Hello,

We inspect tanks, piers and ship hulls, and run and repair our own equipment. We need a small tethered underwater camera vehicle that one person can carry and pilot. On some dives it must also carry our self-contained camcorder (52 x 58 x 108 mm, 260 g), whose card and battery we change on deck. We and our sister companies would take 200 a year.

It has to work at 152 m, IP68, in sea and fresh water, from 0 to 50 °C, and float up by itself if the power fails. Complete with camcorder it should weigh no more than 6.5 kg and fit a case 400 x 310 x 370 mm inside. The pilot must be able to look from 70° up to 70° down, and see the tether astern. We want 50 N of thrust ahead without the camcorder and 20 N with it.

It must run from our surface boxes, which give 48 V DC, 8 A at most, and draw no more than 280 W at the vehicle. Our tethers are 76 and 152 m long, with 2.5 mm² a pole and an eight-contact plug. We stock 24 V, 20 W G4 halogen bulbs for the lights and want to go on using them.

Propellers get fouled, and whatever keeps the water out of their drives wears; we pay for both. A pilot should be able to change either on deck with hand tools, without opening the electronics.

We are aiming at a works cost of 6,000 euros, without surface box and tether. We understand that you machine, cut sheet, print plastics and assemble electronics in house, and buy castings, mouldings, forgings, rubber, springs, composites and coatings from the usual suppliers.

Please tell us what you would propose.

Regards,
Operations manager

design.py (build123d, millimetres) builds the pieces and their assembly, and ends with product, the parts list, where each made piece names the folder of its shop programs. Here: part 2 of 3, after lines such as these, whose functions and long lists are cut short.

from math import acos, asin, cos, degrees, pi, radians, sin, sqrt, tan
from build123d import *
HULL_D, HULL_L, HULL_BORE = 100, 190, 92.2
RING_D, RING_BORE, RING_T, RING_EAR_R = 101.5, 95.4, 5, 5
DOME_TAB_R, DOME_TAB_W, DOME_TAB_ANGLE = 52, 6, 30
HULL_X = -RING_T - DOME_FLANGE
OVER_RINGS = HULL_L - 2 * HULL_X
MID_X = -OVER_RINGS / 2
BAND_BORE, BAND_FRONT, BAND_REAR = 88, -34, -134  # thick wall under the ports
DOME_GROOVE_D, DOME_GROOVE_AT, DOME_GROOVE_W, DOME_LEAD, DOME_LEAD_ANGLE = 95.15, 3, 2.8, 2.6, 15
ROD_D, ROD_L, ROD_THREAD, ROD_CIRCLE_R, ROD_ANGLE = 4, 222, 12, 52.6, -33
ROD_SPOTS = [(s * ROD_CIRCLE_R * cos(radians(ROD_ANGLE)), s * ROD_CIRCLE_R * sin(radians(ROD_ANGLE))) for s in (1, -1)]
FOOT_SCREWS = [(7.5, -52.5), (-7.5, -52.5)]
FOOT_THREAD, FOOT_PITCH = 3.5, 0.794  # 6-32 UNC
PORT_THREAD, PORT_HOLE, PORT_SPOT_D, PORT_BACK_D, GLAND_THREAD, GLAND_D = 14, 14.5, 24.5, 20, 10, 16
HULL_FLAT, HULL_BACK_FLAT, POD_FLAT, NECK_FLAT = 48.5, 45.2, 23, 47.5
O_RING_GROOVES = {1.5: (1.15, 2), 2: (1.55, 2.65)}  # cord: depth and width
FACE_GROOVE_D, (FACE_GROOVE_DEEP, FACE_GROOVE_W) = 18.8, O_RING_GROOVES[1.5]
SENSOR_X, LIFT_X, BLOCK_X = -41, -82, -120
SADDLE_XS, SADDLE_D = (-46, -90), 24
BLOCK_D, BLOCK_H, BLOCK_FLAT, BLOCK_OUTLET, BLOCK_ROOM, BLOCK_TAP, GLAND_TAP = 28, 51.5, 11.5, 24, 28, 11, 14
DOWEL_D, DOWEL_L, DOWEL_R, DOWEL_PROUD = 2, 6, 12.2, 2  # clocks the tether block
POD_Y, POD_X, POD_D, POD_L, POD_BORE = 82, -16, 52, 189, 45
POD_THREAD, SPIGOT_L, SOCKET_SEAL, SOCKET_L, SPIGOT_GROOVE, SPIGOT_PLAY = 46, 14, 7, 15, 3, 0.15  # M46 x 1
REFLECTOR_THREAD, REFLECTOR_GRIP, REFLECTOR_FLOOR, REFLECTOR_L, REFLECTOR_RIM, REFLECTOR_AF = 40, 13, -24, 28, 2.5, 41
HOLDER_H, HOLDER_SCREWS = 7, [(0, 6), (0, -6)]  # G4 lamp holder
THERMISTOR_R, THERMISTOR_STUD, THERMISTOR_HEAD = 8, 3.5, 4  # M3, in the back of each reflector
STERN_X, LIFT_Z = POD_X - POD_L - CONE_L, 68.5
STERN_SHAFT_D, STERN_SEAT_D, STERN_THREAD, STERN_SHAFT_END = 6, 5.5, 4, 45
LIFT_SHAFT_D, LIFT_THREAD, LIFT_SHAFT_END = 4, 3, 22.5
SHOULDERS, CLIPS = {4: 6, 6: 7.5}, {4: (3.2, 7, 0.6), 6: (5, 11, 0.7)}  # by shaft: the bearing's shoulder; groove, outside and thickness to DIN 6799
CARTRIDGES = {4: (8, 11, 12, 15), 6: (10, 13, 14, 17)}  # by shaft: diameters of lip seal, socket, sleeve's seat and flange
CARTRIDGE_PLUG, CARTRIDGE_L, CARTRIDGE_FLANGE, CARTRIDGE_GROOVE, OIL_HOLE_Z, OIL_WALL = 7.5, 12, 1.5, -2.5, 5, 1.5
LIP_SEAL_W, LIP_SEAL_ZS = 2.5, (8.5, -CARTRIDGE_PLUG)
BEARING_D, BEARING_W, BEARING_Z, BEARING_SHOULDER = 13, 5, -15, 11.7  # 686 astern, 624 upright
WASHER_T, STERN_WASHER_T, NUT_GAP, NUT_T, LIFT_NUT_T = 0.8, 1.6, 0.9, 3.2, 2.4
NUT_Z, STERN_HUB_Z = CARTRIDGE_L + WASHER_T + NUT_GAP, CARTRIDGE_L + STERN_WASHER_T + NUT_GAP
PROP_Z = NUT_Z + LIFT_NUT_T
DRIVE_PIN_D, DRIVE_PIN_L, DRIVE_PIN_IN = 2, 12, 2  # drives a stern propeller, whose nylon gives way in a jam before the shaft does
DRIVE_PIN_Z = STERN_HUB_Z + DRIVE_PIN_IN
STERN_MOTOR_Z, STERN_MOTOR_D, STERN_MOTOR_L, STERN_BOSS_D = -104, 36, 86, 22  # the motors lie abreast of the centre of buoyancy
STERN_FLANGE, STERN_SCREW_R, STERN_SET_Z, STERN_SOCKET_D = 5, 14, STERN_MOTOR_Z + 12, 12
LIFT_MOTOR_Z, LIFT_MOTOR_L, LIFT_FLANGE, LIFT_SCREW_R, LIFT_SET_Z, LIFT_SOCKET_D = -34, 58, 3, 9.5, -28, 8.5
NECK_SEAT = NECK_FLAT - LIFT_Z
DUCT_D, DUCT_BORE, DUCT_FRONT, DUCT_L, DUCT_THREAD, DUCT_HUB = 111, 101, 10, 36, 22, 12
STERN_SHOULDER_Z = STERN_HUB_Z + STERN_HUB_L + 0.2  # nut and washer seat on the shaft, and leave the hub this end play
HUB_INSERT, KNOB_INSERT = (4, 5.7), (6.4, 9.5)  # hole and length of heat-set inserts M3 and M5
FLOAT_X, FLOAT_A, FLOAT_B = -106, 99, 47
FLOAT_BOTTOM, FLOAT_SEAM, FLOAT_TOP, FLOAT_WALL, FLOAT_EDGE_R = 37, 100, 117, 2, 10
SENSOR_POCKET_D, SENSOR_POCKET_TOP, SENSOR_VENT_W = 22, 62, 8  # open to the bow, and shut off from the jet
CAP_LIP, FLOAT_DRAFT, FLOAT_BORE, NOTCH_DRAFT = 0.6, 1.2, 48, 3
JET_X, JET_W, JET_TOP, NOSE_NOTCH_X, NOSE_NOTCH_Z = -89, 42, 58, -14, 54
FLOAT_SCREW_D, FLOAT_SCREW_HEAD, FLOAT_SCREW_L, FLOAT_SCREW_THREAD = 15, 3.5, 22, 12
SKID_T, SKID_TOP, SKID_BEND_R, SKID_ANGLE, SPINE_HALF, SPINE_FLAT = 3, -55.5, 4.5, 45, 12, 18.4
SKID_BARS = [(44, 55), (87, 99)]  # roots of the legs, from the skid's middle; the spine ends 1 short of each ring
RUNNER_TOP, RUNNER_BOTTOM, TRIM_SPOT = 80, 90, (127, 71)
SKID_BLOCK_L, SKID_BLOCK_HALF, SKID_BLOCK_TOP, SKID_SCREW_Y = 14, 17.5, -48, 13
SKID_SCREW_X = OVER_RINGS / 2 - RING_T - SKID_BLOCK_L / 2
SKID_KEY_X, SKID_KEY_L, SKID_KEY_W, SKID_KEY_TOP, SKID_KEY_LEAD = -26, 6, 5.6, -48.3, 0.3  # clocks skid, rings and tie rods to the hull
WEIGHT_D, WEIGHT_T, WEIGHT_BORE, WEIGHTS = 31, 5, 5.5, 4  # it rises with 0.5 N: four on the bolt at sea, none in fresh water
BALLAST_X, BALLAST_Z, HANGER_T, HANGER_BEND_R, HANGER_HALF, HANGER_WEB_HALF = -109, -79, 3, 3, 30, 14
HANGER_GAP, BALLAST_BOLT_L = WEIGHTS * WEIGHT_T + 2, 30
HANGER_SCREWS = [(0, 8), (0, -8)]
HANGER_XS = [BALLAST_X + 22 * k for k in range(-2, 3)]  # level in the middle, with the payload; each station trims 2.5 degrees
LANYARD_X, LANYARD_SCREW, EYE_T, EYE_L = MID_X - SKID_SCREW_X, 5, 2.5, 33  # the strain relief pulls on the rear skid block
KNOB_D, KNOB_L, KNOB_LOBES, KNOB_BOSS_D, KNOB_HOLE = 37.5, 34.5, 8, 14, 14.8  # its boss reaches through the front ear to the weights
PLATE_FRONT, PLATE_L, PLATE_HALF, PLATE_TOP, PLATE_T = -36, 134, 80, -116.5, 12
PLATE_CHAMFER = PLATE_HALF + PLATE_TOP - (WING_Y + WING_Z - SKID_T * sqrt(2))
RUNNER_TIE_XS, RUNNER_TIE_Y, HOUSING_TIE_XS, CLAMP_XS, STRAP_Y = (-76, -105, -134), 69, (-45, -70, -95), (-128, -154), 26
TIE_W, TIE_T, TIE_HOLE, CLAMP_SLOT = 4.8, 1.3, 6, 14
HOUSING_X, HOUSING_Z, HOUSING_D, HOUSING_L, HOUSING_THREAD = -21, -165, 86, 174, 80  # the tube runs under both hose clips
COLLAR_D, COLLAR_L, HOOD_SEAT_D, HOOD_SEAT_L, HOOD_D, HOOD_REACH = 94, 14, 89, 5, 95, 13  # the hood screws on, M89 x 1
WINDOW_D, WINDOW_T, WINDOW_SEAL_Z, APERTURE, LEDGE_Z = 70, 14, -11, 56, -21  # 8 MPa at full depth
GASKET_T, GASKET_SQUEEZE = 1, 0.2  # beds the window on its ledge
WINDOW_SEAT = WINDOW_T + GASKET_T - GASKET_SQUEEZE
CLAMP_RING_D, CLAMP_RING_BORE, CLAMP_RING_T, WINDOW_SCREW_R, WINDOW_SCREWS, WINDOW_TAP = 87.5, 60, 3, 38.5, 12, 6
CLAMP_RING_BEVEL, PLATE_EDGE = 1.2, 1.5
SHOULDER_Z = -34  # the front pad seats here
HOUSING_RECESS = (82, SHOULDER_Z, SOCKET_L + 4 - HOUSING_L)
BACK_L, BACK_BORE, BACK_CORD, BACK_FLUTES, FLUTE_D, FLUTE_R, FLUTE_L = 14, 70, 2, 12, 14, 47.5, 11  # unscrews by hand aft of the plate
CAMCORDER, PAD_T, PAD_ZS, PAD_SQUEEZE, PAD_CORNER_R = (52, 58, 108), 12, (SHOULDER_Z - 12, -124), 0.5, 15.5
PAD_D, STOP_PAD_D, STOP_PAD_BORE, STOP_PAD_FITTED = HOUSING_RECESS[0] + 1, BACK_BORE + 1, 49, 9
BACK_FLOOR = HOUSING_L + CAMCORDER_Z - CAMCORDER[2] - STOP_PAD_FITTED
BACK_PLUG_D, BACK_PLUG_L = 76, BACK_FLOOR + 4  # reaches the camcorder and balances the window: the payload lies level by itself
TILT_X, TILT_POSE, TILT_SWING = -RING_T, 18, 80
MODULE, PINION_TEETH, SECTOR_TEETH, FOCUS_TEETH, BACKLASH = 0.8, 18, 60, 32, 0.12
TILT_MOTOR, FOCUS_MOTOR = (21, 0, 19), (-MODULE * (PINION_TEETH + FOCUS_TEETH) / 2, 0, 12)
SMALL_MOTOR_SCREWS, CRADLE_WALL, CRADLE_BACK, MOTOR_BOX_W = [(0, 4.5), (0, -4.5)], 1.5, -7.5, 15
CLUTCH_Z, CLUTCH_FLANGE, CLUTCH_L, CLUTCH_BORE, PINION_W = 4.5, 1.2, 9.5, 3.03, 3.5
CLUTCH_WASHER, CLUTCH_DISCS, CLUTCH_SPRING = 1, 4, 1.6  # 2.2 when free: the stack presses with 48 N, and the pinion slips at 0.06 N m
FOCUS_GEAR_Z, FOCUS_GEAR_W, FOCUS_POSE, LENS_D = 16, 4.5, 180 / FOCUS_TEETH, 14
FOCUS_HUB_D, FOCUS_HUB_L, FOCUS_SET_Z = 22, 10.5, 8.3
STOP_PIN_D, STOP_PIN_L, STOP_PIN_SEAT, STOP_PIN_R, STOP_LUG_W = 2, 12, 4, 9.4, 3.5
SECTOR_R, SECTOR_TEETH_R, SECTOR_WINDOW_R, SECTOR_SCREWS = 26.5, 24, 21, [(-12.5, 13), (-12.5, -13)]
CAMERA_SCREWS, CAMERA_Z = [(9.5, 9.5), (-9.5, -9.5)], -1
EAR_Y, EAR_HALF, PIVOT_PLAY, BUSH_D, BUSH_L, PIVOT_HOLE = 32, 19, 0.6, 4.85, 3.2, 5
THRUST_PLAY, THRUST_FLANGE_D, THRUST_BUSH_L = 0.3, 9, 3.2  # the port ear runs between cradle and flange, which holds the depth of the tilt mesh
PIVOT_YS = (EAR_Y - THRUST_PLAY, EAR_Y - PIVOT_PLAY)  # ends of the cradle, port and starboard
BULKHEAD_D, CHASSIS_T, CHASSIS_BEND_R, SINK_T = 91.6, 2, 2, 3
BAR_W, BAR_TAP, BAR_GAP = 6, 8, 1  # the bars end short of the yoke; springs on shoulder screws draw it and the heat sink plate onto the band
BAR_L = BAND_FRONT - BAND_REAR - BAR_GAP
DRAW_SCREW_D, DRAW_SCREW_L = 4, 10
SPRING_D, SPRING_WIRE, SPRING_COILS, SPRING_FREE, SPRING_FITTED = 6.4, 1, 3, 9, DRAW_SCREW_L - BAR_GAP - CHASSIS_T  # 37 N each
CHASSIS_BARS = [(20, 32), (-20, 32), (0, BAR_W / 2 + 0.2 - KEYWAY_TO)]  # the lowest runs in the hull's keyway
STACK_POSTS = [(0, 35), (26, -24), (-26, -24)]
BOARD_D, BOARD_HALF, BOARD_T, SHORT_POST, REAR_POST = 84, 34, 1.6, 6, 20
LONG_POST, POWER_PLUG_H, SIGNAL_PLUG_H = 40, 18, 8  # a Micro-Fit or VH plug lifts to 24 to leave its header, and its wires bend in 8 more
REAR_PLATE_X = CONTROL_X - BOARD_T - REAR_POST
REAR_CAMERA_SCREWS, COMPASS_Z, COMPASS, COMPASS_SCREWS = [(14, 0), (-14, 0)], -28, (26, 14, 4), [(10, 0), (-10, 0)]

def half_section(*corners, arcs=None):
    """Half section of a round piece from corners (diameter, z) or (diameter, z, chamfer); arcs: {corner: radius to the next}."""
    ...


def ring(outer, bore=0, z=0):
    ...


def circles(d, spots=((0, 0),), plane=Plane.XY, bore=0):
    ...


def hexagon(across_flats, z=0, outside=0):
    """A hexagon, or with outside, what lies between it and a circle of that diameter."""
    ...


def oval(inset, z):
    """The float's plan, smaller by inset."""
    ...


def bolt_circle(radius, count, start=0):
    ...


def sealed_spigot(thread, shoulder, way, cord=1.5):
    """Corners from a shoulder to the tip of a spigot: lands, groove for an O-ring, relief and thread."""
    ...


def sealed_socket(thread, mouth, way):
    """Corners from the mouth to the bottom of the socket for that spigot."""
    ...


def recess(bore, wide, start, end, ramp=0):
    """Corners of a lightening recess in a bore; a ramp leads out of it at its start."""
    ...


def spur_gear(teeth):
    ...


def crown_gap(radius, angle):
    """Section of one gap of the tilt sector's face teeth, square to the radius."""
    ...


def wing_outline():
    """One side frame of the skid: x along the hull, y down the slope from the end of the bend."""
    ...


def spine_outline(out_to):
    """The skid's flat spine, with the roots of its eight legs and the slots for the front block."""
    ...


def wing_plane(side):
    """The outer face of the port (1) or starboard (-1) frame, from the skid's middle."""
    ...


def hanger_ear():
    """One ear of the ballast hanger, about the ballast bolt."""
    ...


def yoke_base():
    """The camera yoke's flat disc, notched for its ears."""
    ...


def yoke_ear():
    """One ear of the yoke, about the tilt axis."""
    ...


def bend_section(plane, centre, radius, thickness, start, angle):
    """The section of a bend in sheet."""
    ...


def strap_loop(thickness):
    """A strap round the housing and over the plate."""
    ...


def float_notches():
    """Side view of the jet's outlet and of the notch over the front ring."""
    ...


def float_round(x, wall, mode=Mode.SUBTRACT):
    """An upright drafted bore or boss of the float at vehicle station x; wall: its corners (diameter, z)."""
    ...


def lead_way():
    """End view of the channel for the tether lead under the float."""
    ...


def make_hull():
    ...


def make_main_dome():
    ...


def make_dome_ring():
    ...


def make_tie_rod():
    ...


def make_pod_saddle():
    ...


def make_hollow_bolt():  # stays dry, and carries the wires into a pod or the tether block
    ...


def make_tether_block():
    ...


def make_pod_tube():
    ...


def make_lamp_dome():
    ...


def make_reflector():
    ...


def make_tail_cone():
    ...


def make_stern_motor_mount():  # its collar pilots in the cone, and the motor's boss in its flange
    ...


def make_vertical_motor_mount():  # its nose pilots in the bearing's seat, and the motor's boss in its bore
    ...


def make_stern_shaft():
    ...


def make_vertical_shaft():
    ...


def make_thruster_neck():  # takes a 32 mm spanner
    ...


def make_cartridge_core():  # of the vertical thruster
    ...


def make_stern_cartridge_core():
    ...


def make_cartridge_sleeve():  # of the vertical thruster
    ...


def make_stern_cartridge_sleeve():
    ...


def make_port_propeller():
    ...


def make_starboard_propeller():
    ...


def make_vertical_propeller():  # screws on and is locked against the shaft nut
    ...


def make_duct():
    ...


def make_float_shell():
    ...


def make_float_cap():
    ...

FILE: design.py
def make_float_core():  # rigid closed-cell foam
    top, skin = FLOAT_TOP - FLOAT_WALL - CAP_LIP, FLOAT_WALL + 0.05
    pockets = [(LIFT_X, [(FLOAT_BORE + 2, FLOAT_BOTTOM), (FLOAT_BORE, FLOAT_SEAM), (FLOAT_BORE + 4.4, FLOAT_SEAM), (FLOAT_BORE + 5.2, top)]),
               (BLOCK_X, [(BLOCK_D + 3, FLOAT_BOTTOM), (BLOCK_D + 1.4, 84), (17, 92), (16.5, FLOAT_SEAM), (FLOAT_SCREW_D + 5.4, FLOAT_SEAM), (FLOAT_SCREW_D + 6.2, top)]),
               (SENSOR_X, [(SENSOR_POCKET_D + 1, FLOAT_BOTTOM), (SENSOR_POCKET_D, SENSOR_POCKET_TOP)])]
    with BuildPart() as core:
        loft([oval(skin + FLOAT_DRAFT, FLOAT_BOTTOM), oval(skin, FLOAT_SEAM), oval(skin + 0.4, top - 7), oval(skin + 3, top - 2.4), oval(skin + 9, top)], ruled=True)
        extrude(circles(HULL_D + 0.6, plane=Plane.YZ), FLOAT_A + 5, both=True, mode=Mode.SUBTRACT)
        extrude(float_notches(), FLOAT_B + 5, both=True, mode=Mode.SUBTRACT)
        extrude(lead_way(), -FLOAT_A, mode=Mode.SUBTRACT)
        for x, wall in pockets:
            float_round(x, wall)
        with BuildSketch(Plane.YZ.offset(BLOCK_X - FLOAT_X)):  # opens the thin web between the bore and the block's pocket
            Polygon((-10, FLOAT_BOTTOM), (10, FLOAT_BOTTOM), (6, FLOAT_SEAM), (6.5, top), (-6.5, top), (-6, FLOAT_SEAM), align=None)
        extrude(amount=LIFT_X - BLOCK_X, mode=Mode.SUBTRACT)
        with BuildSketch(Plane.YZ.offset(SENSOR_X - FLOAT_X)):  # the sensor's vent
            with Locations((0, NOSE_NOTCH_Z - 0.5)):
                Trapezoid(SENSOR_VENT_W + 1, 10, 90 - NOTCH_DRAFT, align=(Align.CENTER, Align.MAX))
        extrude(amount=-SENSOR_X, mode=Mode.SUBTRACT)
    return core.part


def make_float_screw():
    with BuildPart() as screw:
        revolve(half_section((0, -FLOAT_SCREW_L), (6, -FLOAT_SCREW_L, 0.7), (6, 0), (FLOAT_SCREW_D, 0), (FLOAT_SCREW_D, FLOAT_SCREW_HEAD, 0.6),
                             (0, FLOAT_SCREW_HEAD)), Axis.Z)
        with Locations((0, 0, FLOAT_SCREW_HEAD)):
            Box(FLOAT_SCREW_D + 2, 1.6, 3, mode=Mode.SUBTRACT)
    return screw.part


# ---------------------------------------------------------------- skid and ballast

def make_skid():
    centre = (SPINE_FLAT, SKID_TOP - SKID_T - SKID_BEND_R)
    with BuildPart() as skid:
        extrude(wing_plane(1) * wing_outline(), SKID_T, dir=-wing_plane(1).z_dir)
        extrude(circles(5, [TRIM_SPOT], wing_plane(1)), -SKID_T, mode=Mode.SUBTRACT)
        for a, b in SKID_BARS:
            for x in (a, -b):
                extrude(bend_section(Plane.YZ.offset(x), centre, SKID_BEND_R, SKID_T, 90 - SKID_ANGLE, SKID_ANGLE), b - a, dir=(1, 0, 0))
        mirror(about=Plane.XZ)
        extrude(Pos(Z=SKID_TOP) * spine_outline(SPINE_FLAT), -SKID_T)
        with BuildSketch(Plane.XY.offset(SKID_TOP)):
            with Locations((-SKID_SCREW_X, SKID_SCREW_Y), (-SKID_SCREW_X, -SKID_SCREW_Y)):
                Circle(1.7)
            with Locations(*[(station - MID_X + x, y) for station in HANGER_XS for x, y in HANGER_SCREWS]):
                Circle(1.5)
            with Locations((LANYARD_X - MID_X, 0)):
                Circle(LANYARD_SCREW / 2 + 0.15)
        extrude(amount=-SKID_T, mode=Mode.SUBTRACT)
    return skid.part


def skid_block_section(width):
    with BuildSketch() as section:
        with Locations((0, SKID_TOP)):
            Rectangle(width, SKID_BLOCK_TOP - SKID_TOP, align=(Align.CENTER, Align.MIN))
        Circle(HULL_D / 2 + 0.3, mode=Mode.SUBTRACT)
    return section.sketch


def skid_block_body():
    with BuildPart() as block:
        extrude(skid_block_section(2 * SKID_BLOCK_HALF), SKID_BLOCK_L / 2, both=True)
        extrude(circles(FOOT_THREAD, FOOT_SCREWS), SKID_BLOCK_L, both=True, mode=Mode.SUBTRACT)
        extrude(circles(3, [(SKID_SCREW_Y, 0), (-SKID_SCREW_Y, 0)], Plane.XZ), -SKID_TOP, mode=Mode.SUBTRACT)
    return block.part


def make_skid_block():  # astern, where it takes the lanyard's screw
    body = skid_block_body()
    with BuildPart() as block:
        add(body)
        extrude(circles(LANYARD_SCREW, plane=Plane.XZ), -SKID_TOP, mode=Mode.SUBTRACT)
    return block.part


def make_keyed_skid_block():  # ahead, with the key on a tongue
    body, key_z = skid_block_body(), SKID_KEY_X - MID_X - SKID_SCREW_X
    with BuildPart() as block:
        add(body)
        extrude(skid_block_section(SKID_KEY_W), key_z)
        with BuildSketch(Plane.XY.offset(key_z)) as key:
            with Locations((0, SKID_TOP)):
                Rectangle(SKID_KEY_W, SKID_KEY_TOP - SKID_TOP, align=(Align.CENTER, Align.MIN))
            chamfer(key.vertices().group_by(Axis.Y)[-1], SKID_KEY_LEAD)
        extrude(amount=SKID_KEY_L / 2, both=True)
    return block.part


def make_ballast_hanger():
    top, flat = SKID_TOP - SKID_T - BALLAST_Z, HANGER_GAP / 2 - HANGER_BEND_R
    with BuildPart() as hanger:
        extrude(Plane.YZ.offset(HANGER_GAP / 2) * hanger_ear(), HANGER_T, dir=(1, 0, 0))
        extrude(bend_section(Plane.XZ, (flat, top - HANGER_T - HANGER_BEND_R), HANGER_BEND_R, HANGER_T, 0, 90), HANGER_WEB_HALF, both=True)
        mirror(about=Plane.YZ)
        with BuildSketch(Plane.XY.offset(top)):
            Rectangle(2 * flat, 2 * HANGER_WEB_HALF)
            with Locations(*HANGER_SCREWS):
                Circle(1.7, mode=Mode.SUBTRACT)
        extrude(amount=-HANGER_T)
        extrude(circles(KNOB_HOLE, plane=Plane.YZ.offset(HANGER_GAP / 2)), HANGER_T, mode=Mode.SUBTRACT)
    return hanger.part


def make_ballast_weight():
    with BuildPart() as weight:
        extrude(ring(WEIGHT_D, WEIGHT_BORE), WEIGHT_T)
    return weight.part


def make_ballast_knob():
    with BuildPart() as knob:
        with BuildSketch(Plane.XY.offset(KNOB_L - 9)) as star:
            Circle(KNOB_D / 2)
            with PolarLocations(KNOB_D / 2 + 10.3, KNOB_LOBES, 22.5):
                Circle(12, mode=Mode.SUBTRACT)
            fillet(star.vertices(), 3)
        extrude(amount=9)
        chamfer(knob.edges().group_by(Axis.Z)[-1], 0.6)
        extrude(ring(KNOB_BOSS_D), KNOB_L - 9)
        extrude(ring(KNOB_INSERT[0]), KNOB_L - 4, mode=Mode.SUBTRACT)
    return knob.part


# ---------------------------------------------------------------- payload

def make_payload_plate():
    """From the middle of the upper front edge."""
    with BuildPart() as plate:
        Box(PLATE_L, 2 * PLATE_HALF, PLATE_T, align=(Align.MAX, Align.CENTER, Align.MAX))
        chamfer(plate.edges().filter_by(Axis.X).group_by(Axis.Z)[-1], PLATE_CHAMFER)  # bears on the runners
        with BuildSketch(Plane.XZ) as side:
            Rectangle(PLATE_L, PLATE_T, align=Align.MAX)
            fillet(side.vertices(), PLATE_EDGE)
        extrude(amount=PLATE_HALF, both=True, mode=Mode.INTERSECT)
        with BuildSketch():
            with Locations(*[(x - PLATE_FRONT, s * y) for xs, y in ((RUNNER_TIE_XS, RUNNER_TIE_Y), (HOUSING_TIE_XS, STRAP_Y)) for x in xs for s in (1, -1)]):
                Circle(TIE_HOLE / 2)
            with Locations(*[(x - PLATE_FRONT, s * STRAP_Y) for x in CLAMP_XS for s in (1, -1)]):
                SlotOverall(CLAMP_SLOT, TIE_HOLE)
        extrude(amount=-PLATE_T, mode=Mode.SUBTRACT)
        extrude(circles(HOUSING_D, [(0, HOUSING_Z - PLATE_TOP)], Plane.YZ), -PLATE_L, mode=Mode.SUBTRACT)  # saddle
    return plate.part


def make_housing_tube():
    (deep, wide), seat, bore = O_RING_GROOVES[1.5], WINDOW_D + 0.1, HOUSING_THREAD - 1
    with BuildPart() as tube:
        revolve(half_section((seat, 0, 0.5), (HOOD_SEAT_D, 0, 0.5), (HOOD_SEAT_D, 1.5 - HOOD_SEAT_L), (HOOD_SEAT_D - 1.6, 1.5 - HOOD_SEAT_L),
                             (HOOD_SEAT_D - 1.6, -HOOD_SEAT_L), (COLLAR_D, -HOOD_SEAT_L, 0.4), (COLLAR_D, -COLLAR_L, 2),
                             (HOUSING_D, -COLLAR_L), (HOUSING_D, -HOUSING_L, 0.3), *sealed_socket(HOUSING_THREAD, -HOUSING_L, 1),
                             *recess(bore, *HOUSING_RECESS)[:0:-1], (BACK_BORE, SHOULDER_Z, 1), (BACK_BORE, LEDGE_Z),
                             (APERTURE, LEDGE_Z), (APERTURE, -WINDOW_SEAT), (seat, -WINDOW_SEAT),
                             *recess(seat, WINDOW_D + 2 * deep, WINDOW_SEAL_Z - wide / 2, WINDOW_SEAL_Z + wide / 2)), Axis.Z)
        extrude(circles(3, bolt_circle(WINDOW_SCREW_R, WINDOW_SCREWS)), -WINDOW_TAP, mode=Mode.SUBTRACT)
        extrude(circles(2.5, bolt_circle(WINDOW_SCREW_R, WINDOW_SCREWS)), -WINDOW_TAP - 2, mode=Mode.SUBTRACT)
    return tube.part


def make_housing_back():
    with BuildPart() as back:
        revolve(half_section((0, -BACK_L), (HOUSING_D, -BACK_L, 1.5), (HOUSING_D, 0, 0.3), *sealed_spigot(HOUSING_THREAD, 0, 1, BACK_CORD),
                             (BACK_PLUG_D, SPIGOT_L), (BACK_PLUG_D, BACK_PLUG_L, 1), (BACK_BORE, BACK_PLUG_L, 1), (BACK_BORE, BACK_FLOOR), (0, BACK_FLOOR)), Axis.Z)
        extrude(circles(FLUTE_D, bolt_circle(FLUTE_R, BACK_FLUTES), Plane.XY.offset(-BACK_L)), FLUTE_L, mode=Mode.SUBTRACT)
    return back.part


def make_housing_window():
    with BuildPart() as window:
        extrude(ring(WINDOW_D), WINDOW_T)
        chamfer(window.edges().filter_by(GeomType.CIRCLE), 0.7)
    return window.part


def make_window_gasket():
    with BuildPart() as gasket:
        extrude(ring(WINDOW_D, APERTURE), GASKET_T)
    return gasket.part


def make_window_ring():
    with BuildPart() as part:
        revolve(half_section((CLAMP_RING_BORE, 0), (CLAMP_RING_D, 0), (CLAMP_RING_D, CLAMP_RING_T), (CLAMP_RING_BORE, CLAMP_RING_T, CLAMP_RING_BEVEL)), Axis.Z)
        extrude(circles(3.4, bolt_circle(WINDOW_SCREW_R, WINDOW_SCREWS)), CLAMP_RING_T, mode=Mode.SUBTRACT)
    return part.part


def make_lens_hood():
    bore = HOOD_SEAT_D + 0.4
    with BuildPart() as hood:
        revolve(half_section((HOOD_SEAT_D + 1, -HOOD_SEAT_L), (COLLAR_D - 1, -HOOD_SEAT_L), (HOOD_D, HOOD_REACH - 6), (HOOD_D, HOOD_REACH, 0.3),
                             (HOOD_D - 3, HOOD_REACH), (bore, CLAMP_RING_T), (bore, 0), (HOOD_SEAT_D, 0), (HOOD_SEAT_D, 0.7 - HOOD_SEAT_L),
                             (HOOD_SEAT_D + 1, 0.7 - HOOD_SEAT_L)), Axis.Z)
    return hood.part


def make_camcorder_pad():  # squeezed between the tube and the camcorder
    with BuildPart() as pad:
        with BuildSketch():
            Circle(PAD_D / 2)
            RectangleRounded(CAMCORDER[0] - 2 * PAD_SQUEEZE, CAMCORDER[1] - 2 * PAD_SQUEEZE, PAD_CORNER_R, mode=Mode.SUBTRACT)
        extrude(amount=PAD_T)
    return pad.part


def make_stop_pad():  # one ahead of the camcorder and one in the back, squeezed by a quarter when the back is screwed home
    with BuildPart() as pad:
        extrude(ring(STOP_PAD_D, STOP_PAD_BORE), PAD_T)
    return pad.part

# ---------------------------------------------------------------- camera head and chassis

def make_camera_yoke():
    ear = Plane((EAR_Y, 0, TILT_X - BAND_FRONT), x_dir=(0, 0, 1), z_dir=(1, 0, 0))
    with BuildPart() as yoke:
        extrude(ear * yoke_ear(), CHASSIS_T, dir=(1, 0, 0))
        extrude(circles(PIVOT_HOLE, plane=ear), CHASSIS_T, mode=Mode.SUBTRACT)
        extrude(bend_section(Plane.XZ, (EAR_Y - CHASSIS_BEND_R, CHASSIS_T + CHASSIS_BEND_R), CHASSIS_BEND_R, CHASSIS_T, -90, 90), EAR_HALF, both=True)
        mirror(about=Plane.YZ)
        extrude(yoke_base(), CHASSIS_T)
    return yoke.part


def make_camera_cradle():
    with BuildPart() as cradle:
        with BuildSketch(Plane.XY.offset(CRADLE_BACK)):
            RectangleRounded(36, 31, 2)
        extrude(amount=3)
        with BuildSketch(Plane.XY.offset(CRADLE_BACK)):  # shades above and below the camera
            with GridLocations(1, 29.5, 1, 2):
                Rectangle(30, CRADLE_WALL)
        extrude(amount=30)
        extrude(circles(5.5, CAMERA_SCREWS, Plane.XY.offset(CRADLE_BACK)), CAMERA_Z - CRADLE_BACK)
        for side, end, (x, _, face) in zip((1, -1), PIVOT_YS, (TILT_MOTOR, FOCUS_MOTOR)):
            pivot = Plane.YZ.offset(side * end)
            extrude(circles(8, plane=pivot), -side * 8)
            with Locations((x, 0, CRADLE_BACK)):
                Box(12.6, MOTOR_BOX_W, face + CRADLE_WALL - CRADLE_BACK, align=(Align.CENTER, Align.CENTER, Align.MIN))
                Box(10.4, 12.4, face - CRADLE_BACK, align=(Align.CENTER, Align.CENTER, Align.MIN), mode=Mode.SUBTRACT)
            front = Plane.XY.offset(face)
            extrude(circles(4.4, [(x, 0)], front), CRADLE_WALL, mode=Mode.SUBTRACT)
            extrude(circles(1.9, [(x, y) for _, y in SMALL_MOTOR_SCREWS], front), CRADLE_WALL, mode=Mode.SUBTRACT)
            extrude(circles(1.7, plane=pivot), -side * 8, mode=Mode.SUBTRACT)
        extrude(circles(1.7, CAMERA_SCREWS), CRADLE_BACK, mode=Mode.SUBTRACT)
        extrude(ring(10), CRADLE_BACK, mode=Mode.SUBTRACT)  # way for the ribbon
    return cradle.part


def make_tilt_sector():
    """Face gear, fixed to the yoke's port ear; the pinion on the cradle walks round it."""
    pitch_z = EAR_Y - TILT_MOTOR[0] - MODULE * PINION_TEETH / 2
    with BuildPart() as sector:
        with BuildSketch():
            Circle(SECTOR_R)
            Circle(SECTOR_WINDOW_R, mode=Mode.SUBTRACT)
        extrude(amount=pitch_z - 1.5 * MODULE)
        extrude(ring(2 * SECTOR_R, 2 * SECTOR_TEETH_R), pitch_z + 0.6 * MODULE)
        split(bisect_by=Plane.YZ.offset(-8))
        with BuildSketch():  # bar for the screws
            Circle(SECTOR_R)
            with Locations((SECTOR_SCREWS[0][0], 0)):
                Rectangle(9, 2 * SECTOR_R, mode=Mode.INTERSECT)
        extrude(amount=4)
        extrude(circles(6, SECTOR_SCREWS), 6.5)
        extrude(circles(1.7, SECTOR_SCREWS), 6.5, mode=Mode.SUBTRACT)
        with BuildSketch():  # end stops for the cradle's motor box
            with Locations(*[Rot(Z=s * TILT_SWING) * Pos(18, s * (MOTOR_BOX_W / 2 + 3)) for s in (1, -1)]):
                Rectangle(7, 6)
        extrude(amount=8)
        for k in range(-16, 17):
            loft([crown_gap(r, k * 360 / SECTOR_TEETH) for r in (SECTOR_TEETH_R - 0.1, SECTOR_R + 0.1)], ruled=True, mode=Mode.SUBTRACT)
    return sector.part


def make_pinion():
    with BuildPart() as pinion:
        extrude(spur_gear(PINION_TEETH), PINION_W, dir=(0, 0, 1))
        extrude(ring(5.05), PINION_W, mode=Mode.SUBTRACT)
    return pinion.part


def make_focus_gear():
    with BuildPart() as gear:
        extrude(spur_gear(FOCUS_TEETH), FOCUS_GEAR_W, dir=(0, 0, 1))
        extrude(ring(FOCUS_HUB_D), FOCUS_HUB_L)
        extrude(ring(LENS_D + 0.08), FOCUS_HUB_L, mode=Mode.SUBTRACT)
        extrude(circles(2, [(0, FOCUS_SET_Z)], Plane.XZ), -FOCUS_HUB_D, mode=Mode.SUBTRACT)
        extrude(circles(STOP_PIN_D, [(0, -STOP_PIN_R)]), STOP_PIN_SEAT, mode=Mode.SUBTRACT)
    return gear.part


def make_clutch_hub():
    """A nut and a stack of disc springs press the pinion between a washer and the flange, so that it slips at the end of its travel."""
    with BuildPart() as hub:
        revolve(half_section((CLUTCH_BORE, -CLUTCH_FLANGE, 0.3), (9, -CLUTCH_FLANGE), (9, 0), (5, 0), (5, CLUTCH_L, 0.4), (CLUTCH_BORE, CLUTCH_L)), Axis.Z)
    return hub.part


def make_pivot_bush():
    with BuildPart() as bush:
        revolve(half_section((2.4, 0), (BUSH_D, 0), (BUSH_D, BUSH_L, 0.3), (2.4, BUSH_L)), Axis.Z)
    return bush.part


def make_thrust_bush():  # its flange takes the tooth force
    journal = CHASSIS_T + THRUST_PLAY
    with BuildPart() as bush:
        revolve(half_section((2.4, 0), (BUSH_D, 0, 0.3), (BUSH_D, journal), (THRUST_FLANGE_D, journal), (THRUST_FLANGE_D, THRUST_BUSH_L), (2.4, THRUST_BUSH_L)), Axis.Z)
    return bush.part


def make_chassis_spring():
    with BuildPart() as spring:
        extrude(ring(SPRING_D, SPRING_D - 2 * SPRING_WIRE), SPRING_FITTED)
    return spring.part


def make_chassis_bar():
    with BuildPart() as bar:
        Box(BAR_W, BAR_W, BAR_L, align=(Align.CENTER, Align.CENTER, Align.MIN))
        for z, way in ((0, 1), (BAR_L, -1)):
            extrude(ring(3, z=z), way * BAR_TAP, mode=Mode.SUBTRACT)
            extrude(ring(2.5, z=z), way * (BAR_TAP + 2), mode=Mode.SUBTRACT)
    return bar.part


def make_heat_sink_plate():  # seats on the hull and gives it the bridges' heat
    with BuildPart() as plate:
        with BuildSketch():
            Circle(BULKHEAD_D / 2)
            with GridLocations(2 * BOARD_HALF + 18, 1, 2, 1):
                RectangleRounded(20, 38, 3, mode=Mode.SUBTRACT)
        extrude(amount=SINK_T)
        extrude(circles(3.4, CHASSIS_BARS), SINK_T, mode=Mode.SUBTRACT)
        extrude(circles(3, STACK_POSTS), SINK_T, mode=Mode.SUBTRACT)
    return plate.part


def make_rear_camera_plate():
    with BuildPart() as plate:
        with BuildSketch() as spider:
            Circle(21)
            for x, y in STACK_POSTS:
                SlotCenterPoint((x / 2, y / 2), (x, y), 10)
            fillet(spider.vertices().filter_by(lambda v: abs(Vector(v).length - 21) < 0.01 and abs(v.Y) > 1), 3)
            with Locations((0, COMPASS_Z + 2.5)):  # carries the compass and the desiccant
                RectangleRounded(40, 19, 3)
        extrude(amount=CHASSIS_T)
        for d, spots in ((3.4, STACK_POSTS), (2.4, REAR_CAMERA_SCREWS), (10, [(0, 0)]), (2, [(x, COMPASS_Z) for x, _ in COMPASS_SCREWS])):
            extrude(circles(d, spots), CHASSIS_T, mode=Mode.SUBTRACT)
    return plate.part


def bare_board():
    with BuildPart() as board:
        with BuildSketch():
            Circle(BOARD_D / 2)
            Rectangle(2 * BOARD_HALF, BOARD_D + 2, mode=Mode.INTERSECT)
        extrude(amount=BOARD_T)
        extrude(circles(3.2, STACK_POSTS), BOARD_T, mode=Mode.SUBTRACT)
    return board.part


def make_power_board():
    return bare_board()


def make_control_board():
    return bare_board()


# ---------------------------------------------------------------- bought parts

def make_screw(d, length, head_d, head_h, drive):
    """drive: "socket" for a cap screw, "cross" for a pan head, "slot" for a round head."""
    with BuildPart() as screw:
        extrude(ring(head_d), head_h)
        fillet(screw.edges().sort_by(Axis.Z)[-1], head_h * {"socket": 0.1, "cross": 0.6, "slot": 0.95}[drive])
        extrude(ring(d), -length)
        with BuildSketch(Plane.XY.offset(head_h)):
            if drive == "socket":
                RegularPolygon(max(1.5, d * 5 / 6) / 2, 6, major_radius=False)
            elif drive == "slot":
                Rectangle(head_d + 1, d / 4)
            else:
                Rectangle(head_d * 0.55, d / 4)
                Rectangle(d / 4, head_d * 0.55)
        extrude(amount=-head_h / 2, mode=Mode.SUBTRACT)
    return screw.part


def make_shoulder_screw():
    with BuildPart() as screw:
        revolve(half_section((0, 3), (7, 3, 0.3), (7, 0), (DRAW_SCREW_D, 0), (DRAW_SCREW_D, -DRAW_SCREW_L), (3, -DRAW_SCREW_L),
                             (3, -DRAW_SCREW_L - 6, 0.4), (0, -DRAW_SCREW_L - 6)), Axis.Z)
        extrude(hexagon(2, 3), -2, mode=Mode.SUBTRACT)
    return screw.part


def make_set_screw(d, length, key):
    with BuildPart() as screw:
        revolve(half_section((0, 0), (d, 0), (d, -length, 0.12 * d), (0, -length)), Axis.Z)
        extrude(hexagon(key), -0.4 * length, mode=Mode.SUBTRACT)
    return screw.part


def make_nut(d, across_flats, height, dome_to=0, blind=0):
    with BuildPart() as nut:
        extrude(hexagon(across_flats), height)
        revolve(half_section((0, 0), (1.16 * across_flats, 0, 0.07 * across_flats), (1.16 * across_flats, height, 0.07 * across_flats), (0, height)), Axis.Z, mode=Mode.INTERSECT)
        if dome_to:
            cap = across_flats - 0.4
            revolve(half_section((0, height - 0.4), (cap, height - 0.4), (cap, dome_to - cap / 2), (0, dome_to), arcs={(cap, dome_to - cap / 2): -cap / 2}), Axis.Z)
        extrude(ring(d), blind or height, mode=Mode.SUBTRACT)
    return nut.part


def make_sleeve(outer, bore, length):
    """Washers, pins and bearing rings."""
    with BuildPart() as sleeve:
        extrude(ring(outer, bore), length)
    return sleeve.part


def make_o_ring(bore, cord):
    with BuildPart() as o_ring:
        Torus((bore + cord) / 2, cord / 2)
    return o_ring.part


def make_disc_springs():
    """As fitted: discs 10 x 5.2 x 0.25, set cone to cone."""
    step, thickness = CLUTCH_SPRING / CLUTCH_DISCS, 0.25
    with BuildPart() as stack:
        for k in range(CLUTCH_DISCS):
            inner, outer = [k * step + lift for lift in (0, step - thickness)[::1 if k % 2 == 0 else -1]]
            top = thickness + (0.01 if k < CLUTCH_DISCS - 1 else 0)
            revolve(half_section((5.2, inner), (10, outer), (10, outer + top), (5.2, inner + top)), Axis.Z)
    return stack.part


def make_insert(thread, hole, length):
    return make_sleeve(hole + 0.08, thread, length)


def make_shaft_clip(shaft):
    groove, outside, thickness = CLIPS[shaft]
    with BuildPart() as clip:
        extrude(ring(outside, groove), thickness)
        Box(outside, 0.85 * groove, 2, align=(Align.MIN, Align.CENTER, Align.CENTER), mode=Mode.SUBTRACT)
    return clip.part


def make_lip_seal(shaft):
    with BuildPart() as seal:
        extrude(ring(CARTRIDGES[shaft][0] + 0.06, shaft - 0.06), LIP_SEAL_W)
        extrude(ring(shaft + 3, shaft + 1, LIP_SEAL_W), -1.6, mode=Mode.SUBTRACT)  # its spring's groove faces the sea
    return seal.part


def make_standoff(length, stud):
    with BuildPart() as post:
        extrude(hexagon(5.5), length)
        extrude(ring(3), -stud)
        extrude(ring(3, z=length), -min(length - 0.8, 7), mode=Mode.SUBTRACT)
    return post.part


def make_motor_shaft(d, start, end):
    """Output shaft with a flat, from the motor's face."""
    with BuildPart() as shaft:
        extrude(ring(d, z=start), end - start)
        with Locations((d / 2 - 0.5, 0, 3)):
            Box(1, d, end, align=(Align.MIN, Align.CENTER, Align.MIN), mode=Mode.SUBTRACT)
    return shaft.part


def make_stern_motor():
    with BuildPart() as motor:
        revolve(half_section((6.1, 2), (STERN_BOSS_D, 2), (STERN_BOSS_D, 0), (STERN_MOTOR_D, 0, 0.5), (STERN_MOTOR_D, -26), (35, -26),
                             (35, -STERN_MOTOR_L, 1.5), (0, -STERN_MOTOR_L), (0, -12), (6.1, -12)), Axis.Z)
        extrude(circles(3, bolt_circle(STERN_SCREW_R, 4, 45)), -7, mode=Mode.SUBTRACT)
        with Locations((0, 8, -STERN_MOTOR_L), (0, -8, -STERN_MOTOR_L)):  # terminals
            Box(2.8, 0.5, 8)
    return motor.part


def make_vertical_motor():
    with BuildPart() as motor:
        revolve(half_section((3.1, 1.5), (10.5, 1.5), (10.5, 0), (24, 0, 0.5), (24, -LIFT_MOTOR_L, 1), (0, -LIFT_MOTOR_L), (0, -10), (3.1, -10)), Axis.Z)
        extrude(circles(2, bolt_circle(LIFT_SCREW_R, 3, 60)), -4, mode=Mode.SUBTRACT)
        with Locations((0, 6, -LIFT_MOTOR_L), (0, -6, -LIFT_MOTOR_L)):
            Box(2, 0.5, 6)
    return motor.part


def make_camera_motor():
    with BuildPart() as motor:
        Box(10, 12, 9, align=(Align.CENTER, Align.CENTER, Align.MAX))
        with BuildSketch(Plane.XY.offset(-9)):
            Circle(5.95)
            Rectangle(10, 12, mode=Mode.INTERSECT)
        extrude(amount=-15)
        extrude(ring(4), 0.7)
        extrude(ring(3.05, z=1), -7, mode=Mode.SUBTRACT)
        extrude(circles(1.6, SMALL_MOTOR_SCREWS), -3.2, mode=Mode.SUBTRACT)
    return motor.part


def make_front_camera():
    with BuildPart() as camera:
        Box(26, 26, BOARD_T, align=(Align.CENTER, Align.CENTER, Align.MIN))
        extrude(ring(16), 12)
        Box(STOP_LUG_W, STOP_PIN_R + STOP_PIN_D, 12, align=(Align.CENTER, Align.MIN, Align.MIN))  # the mount's lug ends the focus travel
        extrude(ring(12, z=12), -9, mode=Mode.SUBTRACT)  # M12 x 0.5 lens mount
        extrude(circles(2.4, CAMERA_SCREWS), BOARD_T, mode=Mode.SUBTRACT)
    return camera.part


def make_lens():
    with BuildPart() as lens:
        revolve(half_section((0, 4), (12, 4), (12, 13), (LENS_D, 13), (LENS_D, 29, 0.5), (11, 29), (10, 27), (0, 28.5), arcs={(10, 27): -9.5}), Axis.Z)
    return lens.part


def make_rear_camera():
    with BuildPart() as camera:
        revolve(half_section((0, 0), (40, 0), (40, 8, 1), (14, 8), (14, 24, 0.5), (10, 24), (9, 23), (0, 23)), Axis.Z)
        extrude(circles(5, bolt_circle(14, 8, 22.5), Plane.XY.offset(8)), 7)
        fillet(camera.edges(Select.LAST).group_by(Axis.Z)[-1], 2)
        extrude(circles(2, REAR_CAMERA_SCREWS), 5, mode=Mode.SUBTRACT)
    return camera.part


def make_camcorder():
    with BuildPart() as camcorder:
        with BuildSketch():
            RectangleRounded(*CAMCORDER[:2], 16)
        extrude(amount=-CAMCORDER[2])
        revolve(half_section((0, 0), (50, 0), (50, 10, 1), (45, 10), (44, 8), (40, 8), (38, 6), (0, 6)), Axis.Z)
        with BuildSketch(Plane.XY.offset(6)):
            RectangleRounded(27, 19, 3)
        extrude(amount=-4, mode=Mode.SUBTRACT)
        revolve(half_section((0, 2), (17, 2), (0, 4), arcs={(17, 2): -20}), Axis.Z)
    return camcorder.part


def make_lamp_holder():
    with BuildPart() as holder:
        extrude(ring(17), HOLDER_H)
        extrude(circles(2.3, HOLDER_SCREWS), HOLDER_H, mode=Mode.SUBTRACT)
        extrude(circles(0.7, [(2, 0), (-2, 0)], Plane.XY.offset(1)), HOLDER_H, mode=Mode.SUBTRACT)
    return holder.part


def make_thermistor():
    with BuildPart() as probe:
        extrude(hexagon(5.5), THERMISTOR_HEAD)
        extrude(ring(3), -THERMISTOR_STUD)
    return probe.part


def make_bulb():
    with BuildPart() as bulb:
        Box(8, 3.5, 7, align=(Align.CENTER, Align.CENTER, Align.MIN))
        revolve(half_section((0, 6), (9, 6, 1.5), (9, 18), (0, 22.5), arcs={(9, 18): -4.5}), Axis.Z)
        extrude(circles(0.7, [(2, 0), (-2, 0)]), -6)  # G4 pins
    return bulb.part


def gland_shoulder(tip):
    """Corners of an M10 x 1 stud and of its shoulder, grooved for an O-ring."""
    return [(GLAND_THREAD, tip), (GLAND_THREAD, FACE_GROOVE_DEEP), (14, FACE_GROOVE_DEEP), (14, 0), (GLAND_D, 0), (GLAND_D, 2.5)]


def make_pressure_sensor():
    with BuildPart() as sensor:
        revolve(half_section((0, -9), *gland_shoulder(-9), (0, 2.5)), Axis.Z)
        extrude(hexagon(17, 2.5), 7)
        extrude(ring(3, z=9.5), -3, mode=Mode.SUBTRACT)
    return sensor.part


def make_lead_penetrator():
    with BuildPart() as boot:
        revolve(half_section((6, -6), *gland_shoulder(-6), (13.5, 2.5), (13.5, 14), (10, 34), (8, 34), (8, 4), (0, 4), (0, 2), (6, 2)), Axis.Z)
        with BuildSketch(Plane.XY.offset(2.5)):
            RegularPolygon(7, 6, major_radius=False)
            Circle(5, mode=Mode.SUBTRACT)
        extrude(amount=6)
    return boot.part


def make_tether_plug():
    with BuildPart() as plug:
        revolve(half_section((0, 0), (11, 0), (18, 22), (18, 34), (24, 34, 1), (24, 60, 1), (19, 60), (19, 48), (0, 48)), Axis.Z)
        extrude(circles(1.6, bolt_circle(5, 8), Plane.XY.offset(48)), 9)
        extrude(circles(3, bolt_circle(12.7, 14), Plane.XY.offset(36)), 22, mode=Mode.SUBTRACT)  # grip of the locking sleeve
    return plug.part


def make_lanyard_eye():
    with BuildPart() as eye:
        with BuildSketch():
            Circle(5.5)
            Rectangle(14, 4, align=(Align.MIN, Align.CENTER))
            Circle(LANYARD_SCREW / 2 + 0.15, mode=Mode.SUBTRACT)
        extrude(amount=EYE_T)
        extrude(circles(5, [(0, EYE_T / 2)], Plane.YZ.offset(13)), EYE_L - 13)
    return eye.part


def make_compass():
    with BuildPart() as compass:
        Box(*COMPASS, align=(Align.CENTER, Align.CENTER, Align.MIN))
        extrude(circles(2.2, COMPASS_SCREWS), COMPASS[2], mode=Mode.SUBTRACT)
    return compass.part


def make_pad(width, height, thickness):
    """Gap pad and desiccant sachet."""
    with BuildPart() as pad:
        with BuildSketch():
            RectangleRounded(width, height, 3)
        extrude(amount=thickness)
    return pad.part


def make_housing_tie():
    with BuildPart() as tie:
        extrude(strap_loop(TIE_T), TIE_W / 2, both=True)
        with PolarLocations(HOUSING_D / 2 + 0.2, 1, 192):
            Box(6, 8, 8, align=(Align.MIN, Align.CENTER, Align.CENTER))
            Box(14, TIE_T, TIE_W, align=(Align.MIN, Align.CENTER, Align.CENTER))
    return tie.part


def make_runner_tie():
    """Through the plate and round the port runner, about the hull's axis."""
    runner = [wing_plane(1).from_local_coords((0, s, t)) for s, t in ((RUNNER_BOTTOM, -SKID_T), (RUNNER_BOTTOM, 0), (RUNNER_TOP, 0))]
    hole, bottom = RUNNER_TIE_Y + 1.5, PLATE_TOP - PLATE_T
    corners = [(hole, PLATE_TOP), (hole, bottom), (PLATE_HALF, bottom), *[(p.Y, p.Z) for p in runner]]
    head = wing_plane(1).from_local_coords((0, RUNNER_TOP + 5, 4))
    with BuildPart() as tie:
        with BuildSketch():
            Polygon(*corners, align=None)
            offset(amount=TIE_T)
            Polygon(*corners, align=None, mode=Mode.SUBTRACT)
        extrude(amount=TIE_W / 2, both=True)
        with Locations((head.Y, head.Z)):
            Box(9, 7.5, 8, rotation=(0, 0, -SKID_ANGLE))
    return tie.part


def make_hose_clamp():
    top = PLATE_TOP - HOUSING_Z
    with BuildPart() as clamp:
        extrude(strap_loop(0.7), 4, both=True)
        with Locations((-4, top + 2)):
            Box(20, 3, 11)
        with Locations(Plane((-4, top + 5.5, 0), z_dir=(1, 0, 0))):
            Cylinder(4.5, 18)
        extrude(Plane((5, top + 5.5, 0), z_dir=(1, 0, 0)) * hexagon(7), 6)
    return clamp.part


# ---------------------------------------------------------------- places

POSE = Location(Plane((0, 0, POD_Y + DUCT_D / 2), x_dir=(0, -1, 0), z_dir=(1, 0, 0)))


def upright(x=0, y=0, z=0):
    return POSE * Pos(x, y, z)


def ahead(x=0, y=0, z=0):
    return upright(x, y, z) * Location(Plane.YZ)


def astern(x=0, y=0, z=0):
    return ahead(x, y, z) * Rot(Y=180)


def abeam(side, x=0, y=0, z=0):
    """Local z points outboard on the port (1) or starboard (-1) side."""
    return upright(x, side * y, z) * Rot(X=-90 * side)


def spot(place, *xyz):
    return [round(v, 3) for v in (place * Pos(*xyz)).position]


def way(place, *xyz):
    return [round(v, 5) for v in ((place * Pos(*xyz)).position - place.position)]


if __name__ == "__main__":
    SIDES, FLIP = (1, -1), Rot(X=180)
    pods = [ahead(POD_X, s * POD_Y) * Rot(Z=90 - 90 * s) for s in SIDES]
    lamps = [place * Pos(Z=SPIGOT_L) for place in pods]
    sterns, lift = [astern(STERN_X, s * POD_Y) for s in SIDES], upright(LIFT_X, 0, LIFT_Z)
    thrusters = sterns + [lift]
    ends = [ahead(), astern(-OVER_RINGS)]
    saddles = [abeam(s, x, HULL_FLAT) for s in SIDES for x in SADDLE_XS]
    block, sensor = upright(BLOCK_X, 0, HULL_FLAT) * Rot(Z=180), upright(SENSOR_X, 0, HULL_FLAT)
    gland = astern(BLOCK_X - BLOCK_FLAT, 0, HULL_FLAT + BLOCK_OUTLET)
    head = ahead(TILT_X) * Rot(X=TILT_POSE)
    focus = head * Pos(Z=FOCUS_GEAR_Z) * Rot(Z=FOCUS_POSE)
    small_motors = [head * Pos(TILT_MOTOR), head * Pos(FOCUS_MOTOR)]
    trims = [upright(MID_X) * Location(wing_plane(s)) * Pos(s * TRIM_SPOT[0], TRIM_SPOT[1]) for s in SIDES]
    knob = ahead(BALLAST_X - HANGER_GAP / 2 + WEIGHTS * WEIGHT_T, 0, BALLAST_Z)
    housing = ahead(HOUSING_X, 0, HOUSING_Z)
    eye, compass = upright(LANYARD_X, 0, SKID_TOP - SKID_T) * Rot(Y=180), astern(REAR_PLATE_X - CHASSIS_T, 0, COMPASS_Z)
    PLUG = (-430, POD_Y + DUCT_D / 2 - 12, 40)
    SEAL_SINK, STOP_PAD_SINK = -FACE_GROOVE_DEEP / 2, (PAD_T - STOP_PAD_FITTED) / 2

    main_dome, dome_ring, tie_rod, pod_saddle, hollow_bolt = make_main_dome(), make_dome_ring(), make_tie_rod(), make_pod_saddle(), make_hollow_bolt()
    pod_tube, lamp_dome, reflector, tail_cone, duct = make_pod_tube(), make_lamp_dome(), make_reflector(), make_tail_cone(), make_duct()
    stern_mount, stern_shaft, core, sleeve = make_stern_motor_mount(), make_stern_shaft(), make_stern_cartridge_core(), make_stern_cartridge_sleeve()
    weight, pad, pinion, clutch_hub = make_ballast_weight(), make_camcorder_pad(), make_pinion(), make_clutch_hub()
    holder, bulb, stern_motor, camera_motor = make_lamp_holder(), make_bulb(), make_stern_motor(), make_camera_motor()
    runner_tie, housing_tie, hose_clamp, chassis_spring = make_runner_tie(), make_housing_tie(), make_hose_clamp(), make_chassis_spring()
    port_seal, pod_seal, washer = make_o_ring(17, 1.5), make_o_ring(44, 1.5), make_sleeve(9, 4.3, WASHER_T)
    cap_nut, chassis_bar, long_post, stop_pad = make_nut(4, 7, NUT_T, 8, 4.8), make_chassis_bar(), make_standoff(LONG_POST, 5), make_stop_pad()
    m2_screw, m3_screw, short_screw = make_screw(2, 6, 3.8, 2, "socket"), make_screw(3, 8, 5.6, 2.4, "cross"), make_screw(3, 6, 5.6, 2.4, "cross")
    tapping_screw, window_screw, motor_screw = make_screw(2.2, 8, 4.2, 1.8, "cross"), make_screw(3, 8, 6, 2.5, "slot"), make_screw(3, 10, 5.5, 3, "socket")

    assembly = Compound(children=[
        ahead(HULL_X) * make_hull(),  # Hull-1
        *[end * Pos(Z=HULL_X - DOME_GROOVE_AT - DOME_GROOVE_W / 2) * make_o_ring(91, 2) for end in ends],  # Dome O-ring
        *[end * Pos(Z=-RING_T) * Rot(Z=s * DOME_TAB_ANGLE) * main_dome for s, end in zip(SIDES, ends)],  # Main dome
        *[ahead(x) * dome_ring for x in (-RING_T, -OVER_RINGS)],  # Dome ring
        *[ahead(5 - ROD_L, *at) * tie_rod for at in ROD_SPOTS],  # Tie rod
        *[place * washer for at in ROD_SPOTS for place in (ahead(0, *at), astern(-OVER_RINGS, *at))],  # Nylon washer
        *[astern(-OVER_RINGS - WASHER_T, *at) * make_nut(4, 7, 2) for at in ROD_SPOTS],  # Jam nut
        *[place * cap_nut for at in ROD_SPOTS for place in (ahead(WASHER_T, *at), astern(-OVER_RINGS - WASHER_T - 2, *at))],  # Cap nut
        *[place * pod_saddle for place in saddles],  # Pod saddle
        *[place * Pos(Z=HULL_BACK_FLAT - HULL_FLAT) * hollow_bolt for place in saddles + [block]],  # Hollow bolt
        *[place * Pos(Z=SEAL_SINK) * port_seal for place in saddles + [block]],  # Port O-ring
        *[place * Pos(Z=POD_Y - POD_FLAT - HULL_FLAT - SEAL_SINK) * port_seal for place in saddles],  # Port O-ring
        block * make_tether_block(),  # Tether block-1
        block * Pos(-DOWEL_R, 0, -DOWEL_PROUD) * make_sleeve(DOWEL_D, 0, DOWEL_L),  # Block dowel-1
        *[place * Pos(Z=FACE_GROOVE_DEEP / 2) * make_o_ring(10, 1.5) for place in (gland, sensor)],  # Gland O-ring
        gland * make_lead_penetrator(),  # Lead penetrator-1
        astern(*PLUG) * make_tether_plug(),  # Tether plug-1
        sensor * make_pressure_sensor(),  # Pressure sensor-1

        *[place * pod_tube for place in pods],  # Pod tube
        *[place * Pos(Z=z) * pod_seal for z in (SPIGOT_GROOVE, SPIGOT_GROOVE - POD_L) for place in pods],  # Pod O-ring
        *[place * lamp_dome for place in pods],  # Lamp dome
        *[place * reflector for place in lamps],  # Reflector
        *[place * Pos(Z=REFLECTOR_FLOOR) * holder for place in lamps],  # Lamp holder
        *[place * Pos(*at, REFLECTOR_FLOOR + HOLDER_H) * make_screw(2, 10, 3.8, 2, "socket") for place in lamps for at in HOLDER_SCREWS],  # Holder screw
        *[place * Pos(Z=REFLECTOR_FLOOR + HOLDER_H) * bulb for place in lamps],  # Bulb
        *[place * Pos(THERMISTOR_R, 0, -REFLECTOR_L) * FLIP * make_thermistor() for place in lamps],  # Thermistor

        *[place * tail_cone for place in sterns],  # Tail cone
        *[place * stern_mount for place in sterns],  # Stern motor mount
        *[place * Pos(Z=STERN_MOTOR_Z) * stern_motor for place in sterns],  # Stern gearmotor
        *[place * Pos(Z=STERN_MOTOR_Z) * make_motor_shaft(6, -11.9, 17) for place in sterns],  # Stern gearmotor output
        *[place * Pos(*at, STERN_MOTOR_Z + STERN_FLANGE) * motor_screw for place in sterns for at in bolt_circle(STERN_SCREW_R, 4, 45)],  # Gearmotor screw
        *[place * stern_shaft for place in sterns],  # Stern shaft
        *[place * Pos(6.5, 0, STERN_SET_Z) * Rot(Y=90) * make_set_screw(3, 4, 1.5) for place in sterns],  # Stern set screw
        *[place * duct for place in sterns],  # Duct
        lift * make_thruster_neck(),  # Thruster neck-1
        lift * make_vertical_motor_mount(),  # Vertical motor mount-1
        lift * Pos(Z=NECK_SEAT + FACE_GROOVE_DEEP / 2) * make_o_ring(27, 1.5),  # Neck O-ring-1
        lift * Pos(Z=LIFT_MOTOR_Z) * make_vertical_motor(),  # Vertical motor-1
        lift * Pos(Z=LIFT_MOTOR_Z) * make_motor_shaft(3, -9.9, 10),  # Vertical motor rotor-1
        *[lift * Pos(*at, LIFT_MOTOR_Z + LIFT_FLANGE) * m2_screw for at in bolt_circle(LIFT_SCREW_R, 3, 60)],  # M2 screw
        lift * make_vertical_shaft(),  # Vertical shaft-1
        lift * Pos(4, 0, LIFT_SET_Z) * Rot(Y=90) * make_set_screw(3, 3, 1.5),  # Vertical set screw-1
        lift * Pos(Z=BEARING_Z) * make_sleeve(BEARING_D, 7, BEARING_W),  # Bearing outer ring-1
        lift * Pos(Z=BEARING_Z) * make_sleeve(6.9, LIFT_SHAFT_D, BEARING_W),  # Bearing inner ring-1
        lift * Pos(Z=BEARING_Z + BEARING_W) * make_shaft_clip(LIFT_SHAFT_D),  # Shaft clip-1
        lift * make_cartridge_core(),  # Cartridge core-1
        lift * Pos(Z=CARTRIDGE_FLANGE) * make_cartridge_sleeve(),  # Cartridge sleeve-1
        lift * Pos(Z=CARTRIDGE_GROOVE) * make_o_ring(8.5, 1.5),  # Cartridge O-ring-1
        *[lift * Pos(Z=z) * make_lip_seal(LIFT_SHAFT_D) for z in LIP_SEAL_ZS],  # Lip seal
        lift * Pos(Z=CARTRIDGE_L) * washer,  # Nylon washer-5

        *[place * Pos(Z=BEARING_Z) * make_sleeve(BEARING_D, 8.3, BEARING_W) for place in sterns],  # Stern bearing outer ring
        *[place * Pos(Z=BEARING_Z) * make_sleeve(8.2, STERN_SHAFT_D, BEARING_W) for place in sterns],  # Stern bearing inner ring
        *[place * Pos(Z=BEARING_Z + BEARING_W) * make_shaft_clip(STERN_SHAFT_D) for place in sterns],  # Stern shaft clip
        *[place * core for place in sterns],  # Stern cartridge core
        *[place * Pos(Z=CARTRIDGE_FLANGE) * sleeve for place in sterns],  # Stern cartridge sleeve
        *[place * Pos(Z=CARTRIDGE_GROOVE) * make_o_ring(10.5, 1.5) for place in sterns],  # Stern cartridge O-ring
        *[place * Pos(Z=z) * make_lip_seal(STERN_SHAFT_D) for place in sterns for z in LIP_SEAL_ZS],  # Stern lip seal
        *[place * Pos(Z=CARTRIDGE_L) * make_sleeve(12, 6.4, STERN_WASHER_T) for place in sterns],  # Stern nylon washer
        *[place * Pos(-DRIVE_PIN_L / 2, 0, DRIVE_PIN_Z) * Rot(Y=90) * make_sleeve(DRIVE_PIN_D, 0, DRIVE_PIN_L) for place in sterns],  # Drive pin
        sterns[0] * Pos(Z=STERN_HUB_Z) * make_port_propeller(),  # Port propeller-1
        sterns[1] * Pos(Z=STERN_HUB_Z) * make_starboard_propeller(),  # Starboard propeller-1
        *[place * Pos(Z=STERN_SHOULDER_Z) * washer for place in sterns],  # Propeller washer
        *[place * Pos(Z=STERN_SHOULDER_Z + WASHER_T) * make_nut(4, 7, 5.6, 9.6, 7) for place in sterns],  # Propeller nut
        lift * Pos(Z=NUT_Z) * make_nut(LIFT_THREAD, 5.5, LIFT_NUT_T),  # Shaft nut-1
        lift * Pos(Z=PROP_Z) * make_insert(LIFT_THREAD, *HUB_INSERT),  # Hub insert-1
        lift * Pos(Z=PROP_Z) * make_vertical_propeller(),  # Vertical propeller-1

        upright(FLOAT_X) * make_float_shell(),  # Float shell-1
        upright(FLOAT_X) * make_float_core(),  # Float core-1
        upright(FLOAT_X, 0, FLOAT_SEAM) * make_float_cap(),  # Float cap-1
        upright(BLOCK_X, 0, FLOAT_TOP - FLOAT_SCREW_HEAD) * Rot(Z=60) * make_float_screw(),  # Float screw-1

        upright(MID_X) * make_skid(),  # Skid-1
        ahead(MID_X + SKID_SCREW_X) * make_keyed_skid_block(),  # Keyed skid block-1
        ahead(MID_X - SKID_SCREW_X) * make_skid_block(),  # Skid block-1
        *[upright(MID_X + s * SKID_SCREW_X, t * SKID_SCREW_Y, SKID_TOP - SKID_T) * FLIP * m3_screw for s in SIDES for t in SIDES],  # Block screw
        *[end * Pos(*at) * make_sleeve(7.5, 3.7, 0.5) for end in ends for at in FOOT_SCREWS],  # Skid washer
        *[end * Pos(*at, 0.5) * make_screw(FOOT_THREAD, 12.7, 6.9, 2.5, "cross") for end in ends for at in FOOT_SCREWS],  # Skid screw
        upright(BALLAST_X, 0, BALLAST_Z) * make_ballast_hanger(),  # Ballast hanger-1
        *[upright(BALLAST_X + x, y, SKID_TOP - SKID_T - HANGER_T) * FLIP * short_screw for x, y in HANGER_SCREWS],  # M3 screw
        *[ahead(BALLAST_X - HANGER_GAP / 2 + k * WEIGHT_T, 0, BALLAST_Z) * weight for k in range(WEIGHTS)],  # Ballast weight
        *[place * Pos(Z=k * WEIGHT_T) * weight for place in trims for k in range(2)],  # Ballast weight
        *[place * Pos(Z=2 * WEIGHT_T) * make_screw(5, 16, 9.5, 2.75, "cross") for place in trims],  # Trim screw
        astern(BALLAST_X - HANGER_GAP / 2 - HANGER_T, 0, BALLAST_Z) * make_screw(5, BALLAST_BOLT_L, 8.5, 5, "socket"),  # Ballast bolt-1
        knob * make_ballast_knob(),  # Ballast knob-1
        knob * make_insert(5, *KNOB_INSERT),  # Knob insert-1
        eye * make_lanyard_eye(),  # Lanyard eye-1
        eye * Pos(Z=EYE_T) * make_screw(LANYARD_SCREW, 10, 8.5, 5, "socket"),  # Lanyard screw-1

        upright(PLATE_FRONT, 0, PLATE_TOP) * make_payload_plate(),  # Payload plate-1
        *[place(x) * runner_tie for place in (ahead, astern) for x in RUNNER_TIE_XS],  # Runner tie
        *[ahead(x, 0, HOUSING_Z) * housing_tie for x in HOUSING_TIE_XS[:2]],  # Housing tie
        astern(HOUSING_TIE_XS[2], 0, HOUSING_Z) * housing_tie,  # Housing tie-3
        *[ahead(x, 0, HOUSING_Z) * hose_clamp for x in CLAMP_XS],  # Hose clamp
        housing * make_housing_tube(),  # Housing tube-1
        housing * Pos(Z=WINDOW_SEAL_Z) * make_o_ring(69.5, 1.5),  # Window O-ring-1
        housing * Pos(Z=-WINDOW_SEAT - GASKET_SQUEEZE / 2) * make_window_gasket(),  # Window gasket-1
        housing * Pos(Z=-WINDOW_T) * make_housing_window(),  # Housing window-1
        housing * make_window_ring(),  # Window ring-1
        *[housing * place * Pos(Z=CLAMP_RING_T) * window_screw for place in PolarLocations(WINDOW_SCREW_R, WINDOW_SCREWS)],  # Window screw
        housing * make_lens_hood(),  # Lens hood-1
        housing * Pos(Z=SPIGOT_GROOVE - HOUSING_L) * make_o_ring(77, BACK_CORD),  # Back O-ring-1
        housing * Pos(Z=-HOUSING_L) * make_housing_back(),  # Housing back-1
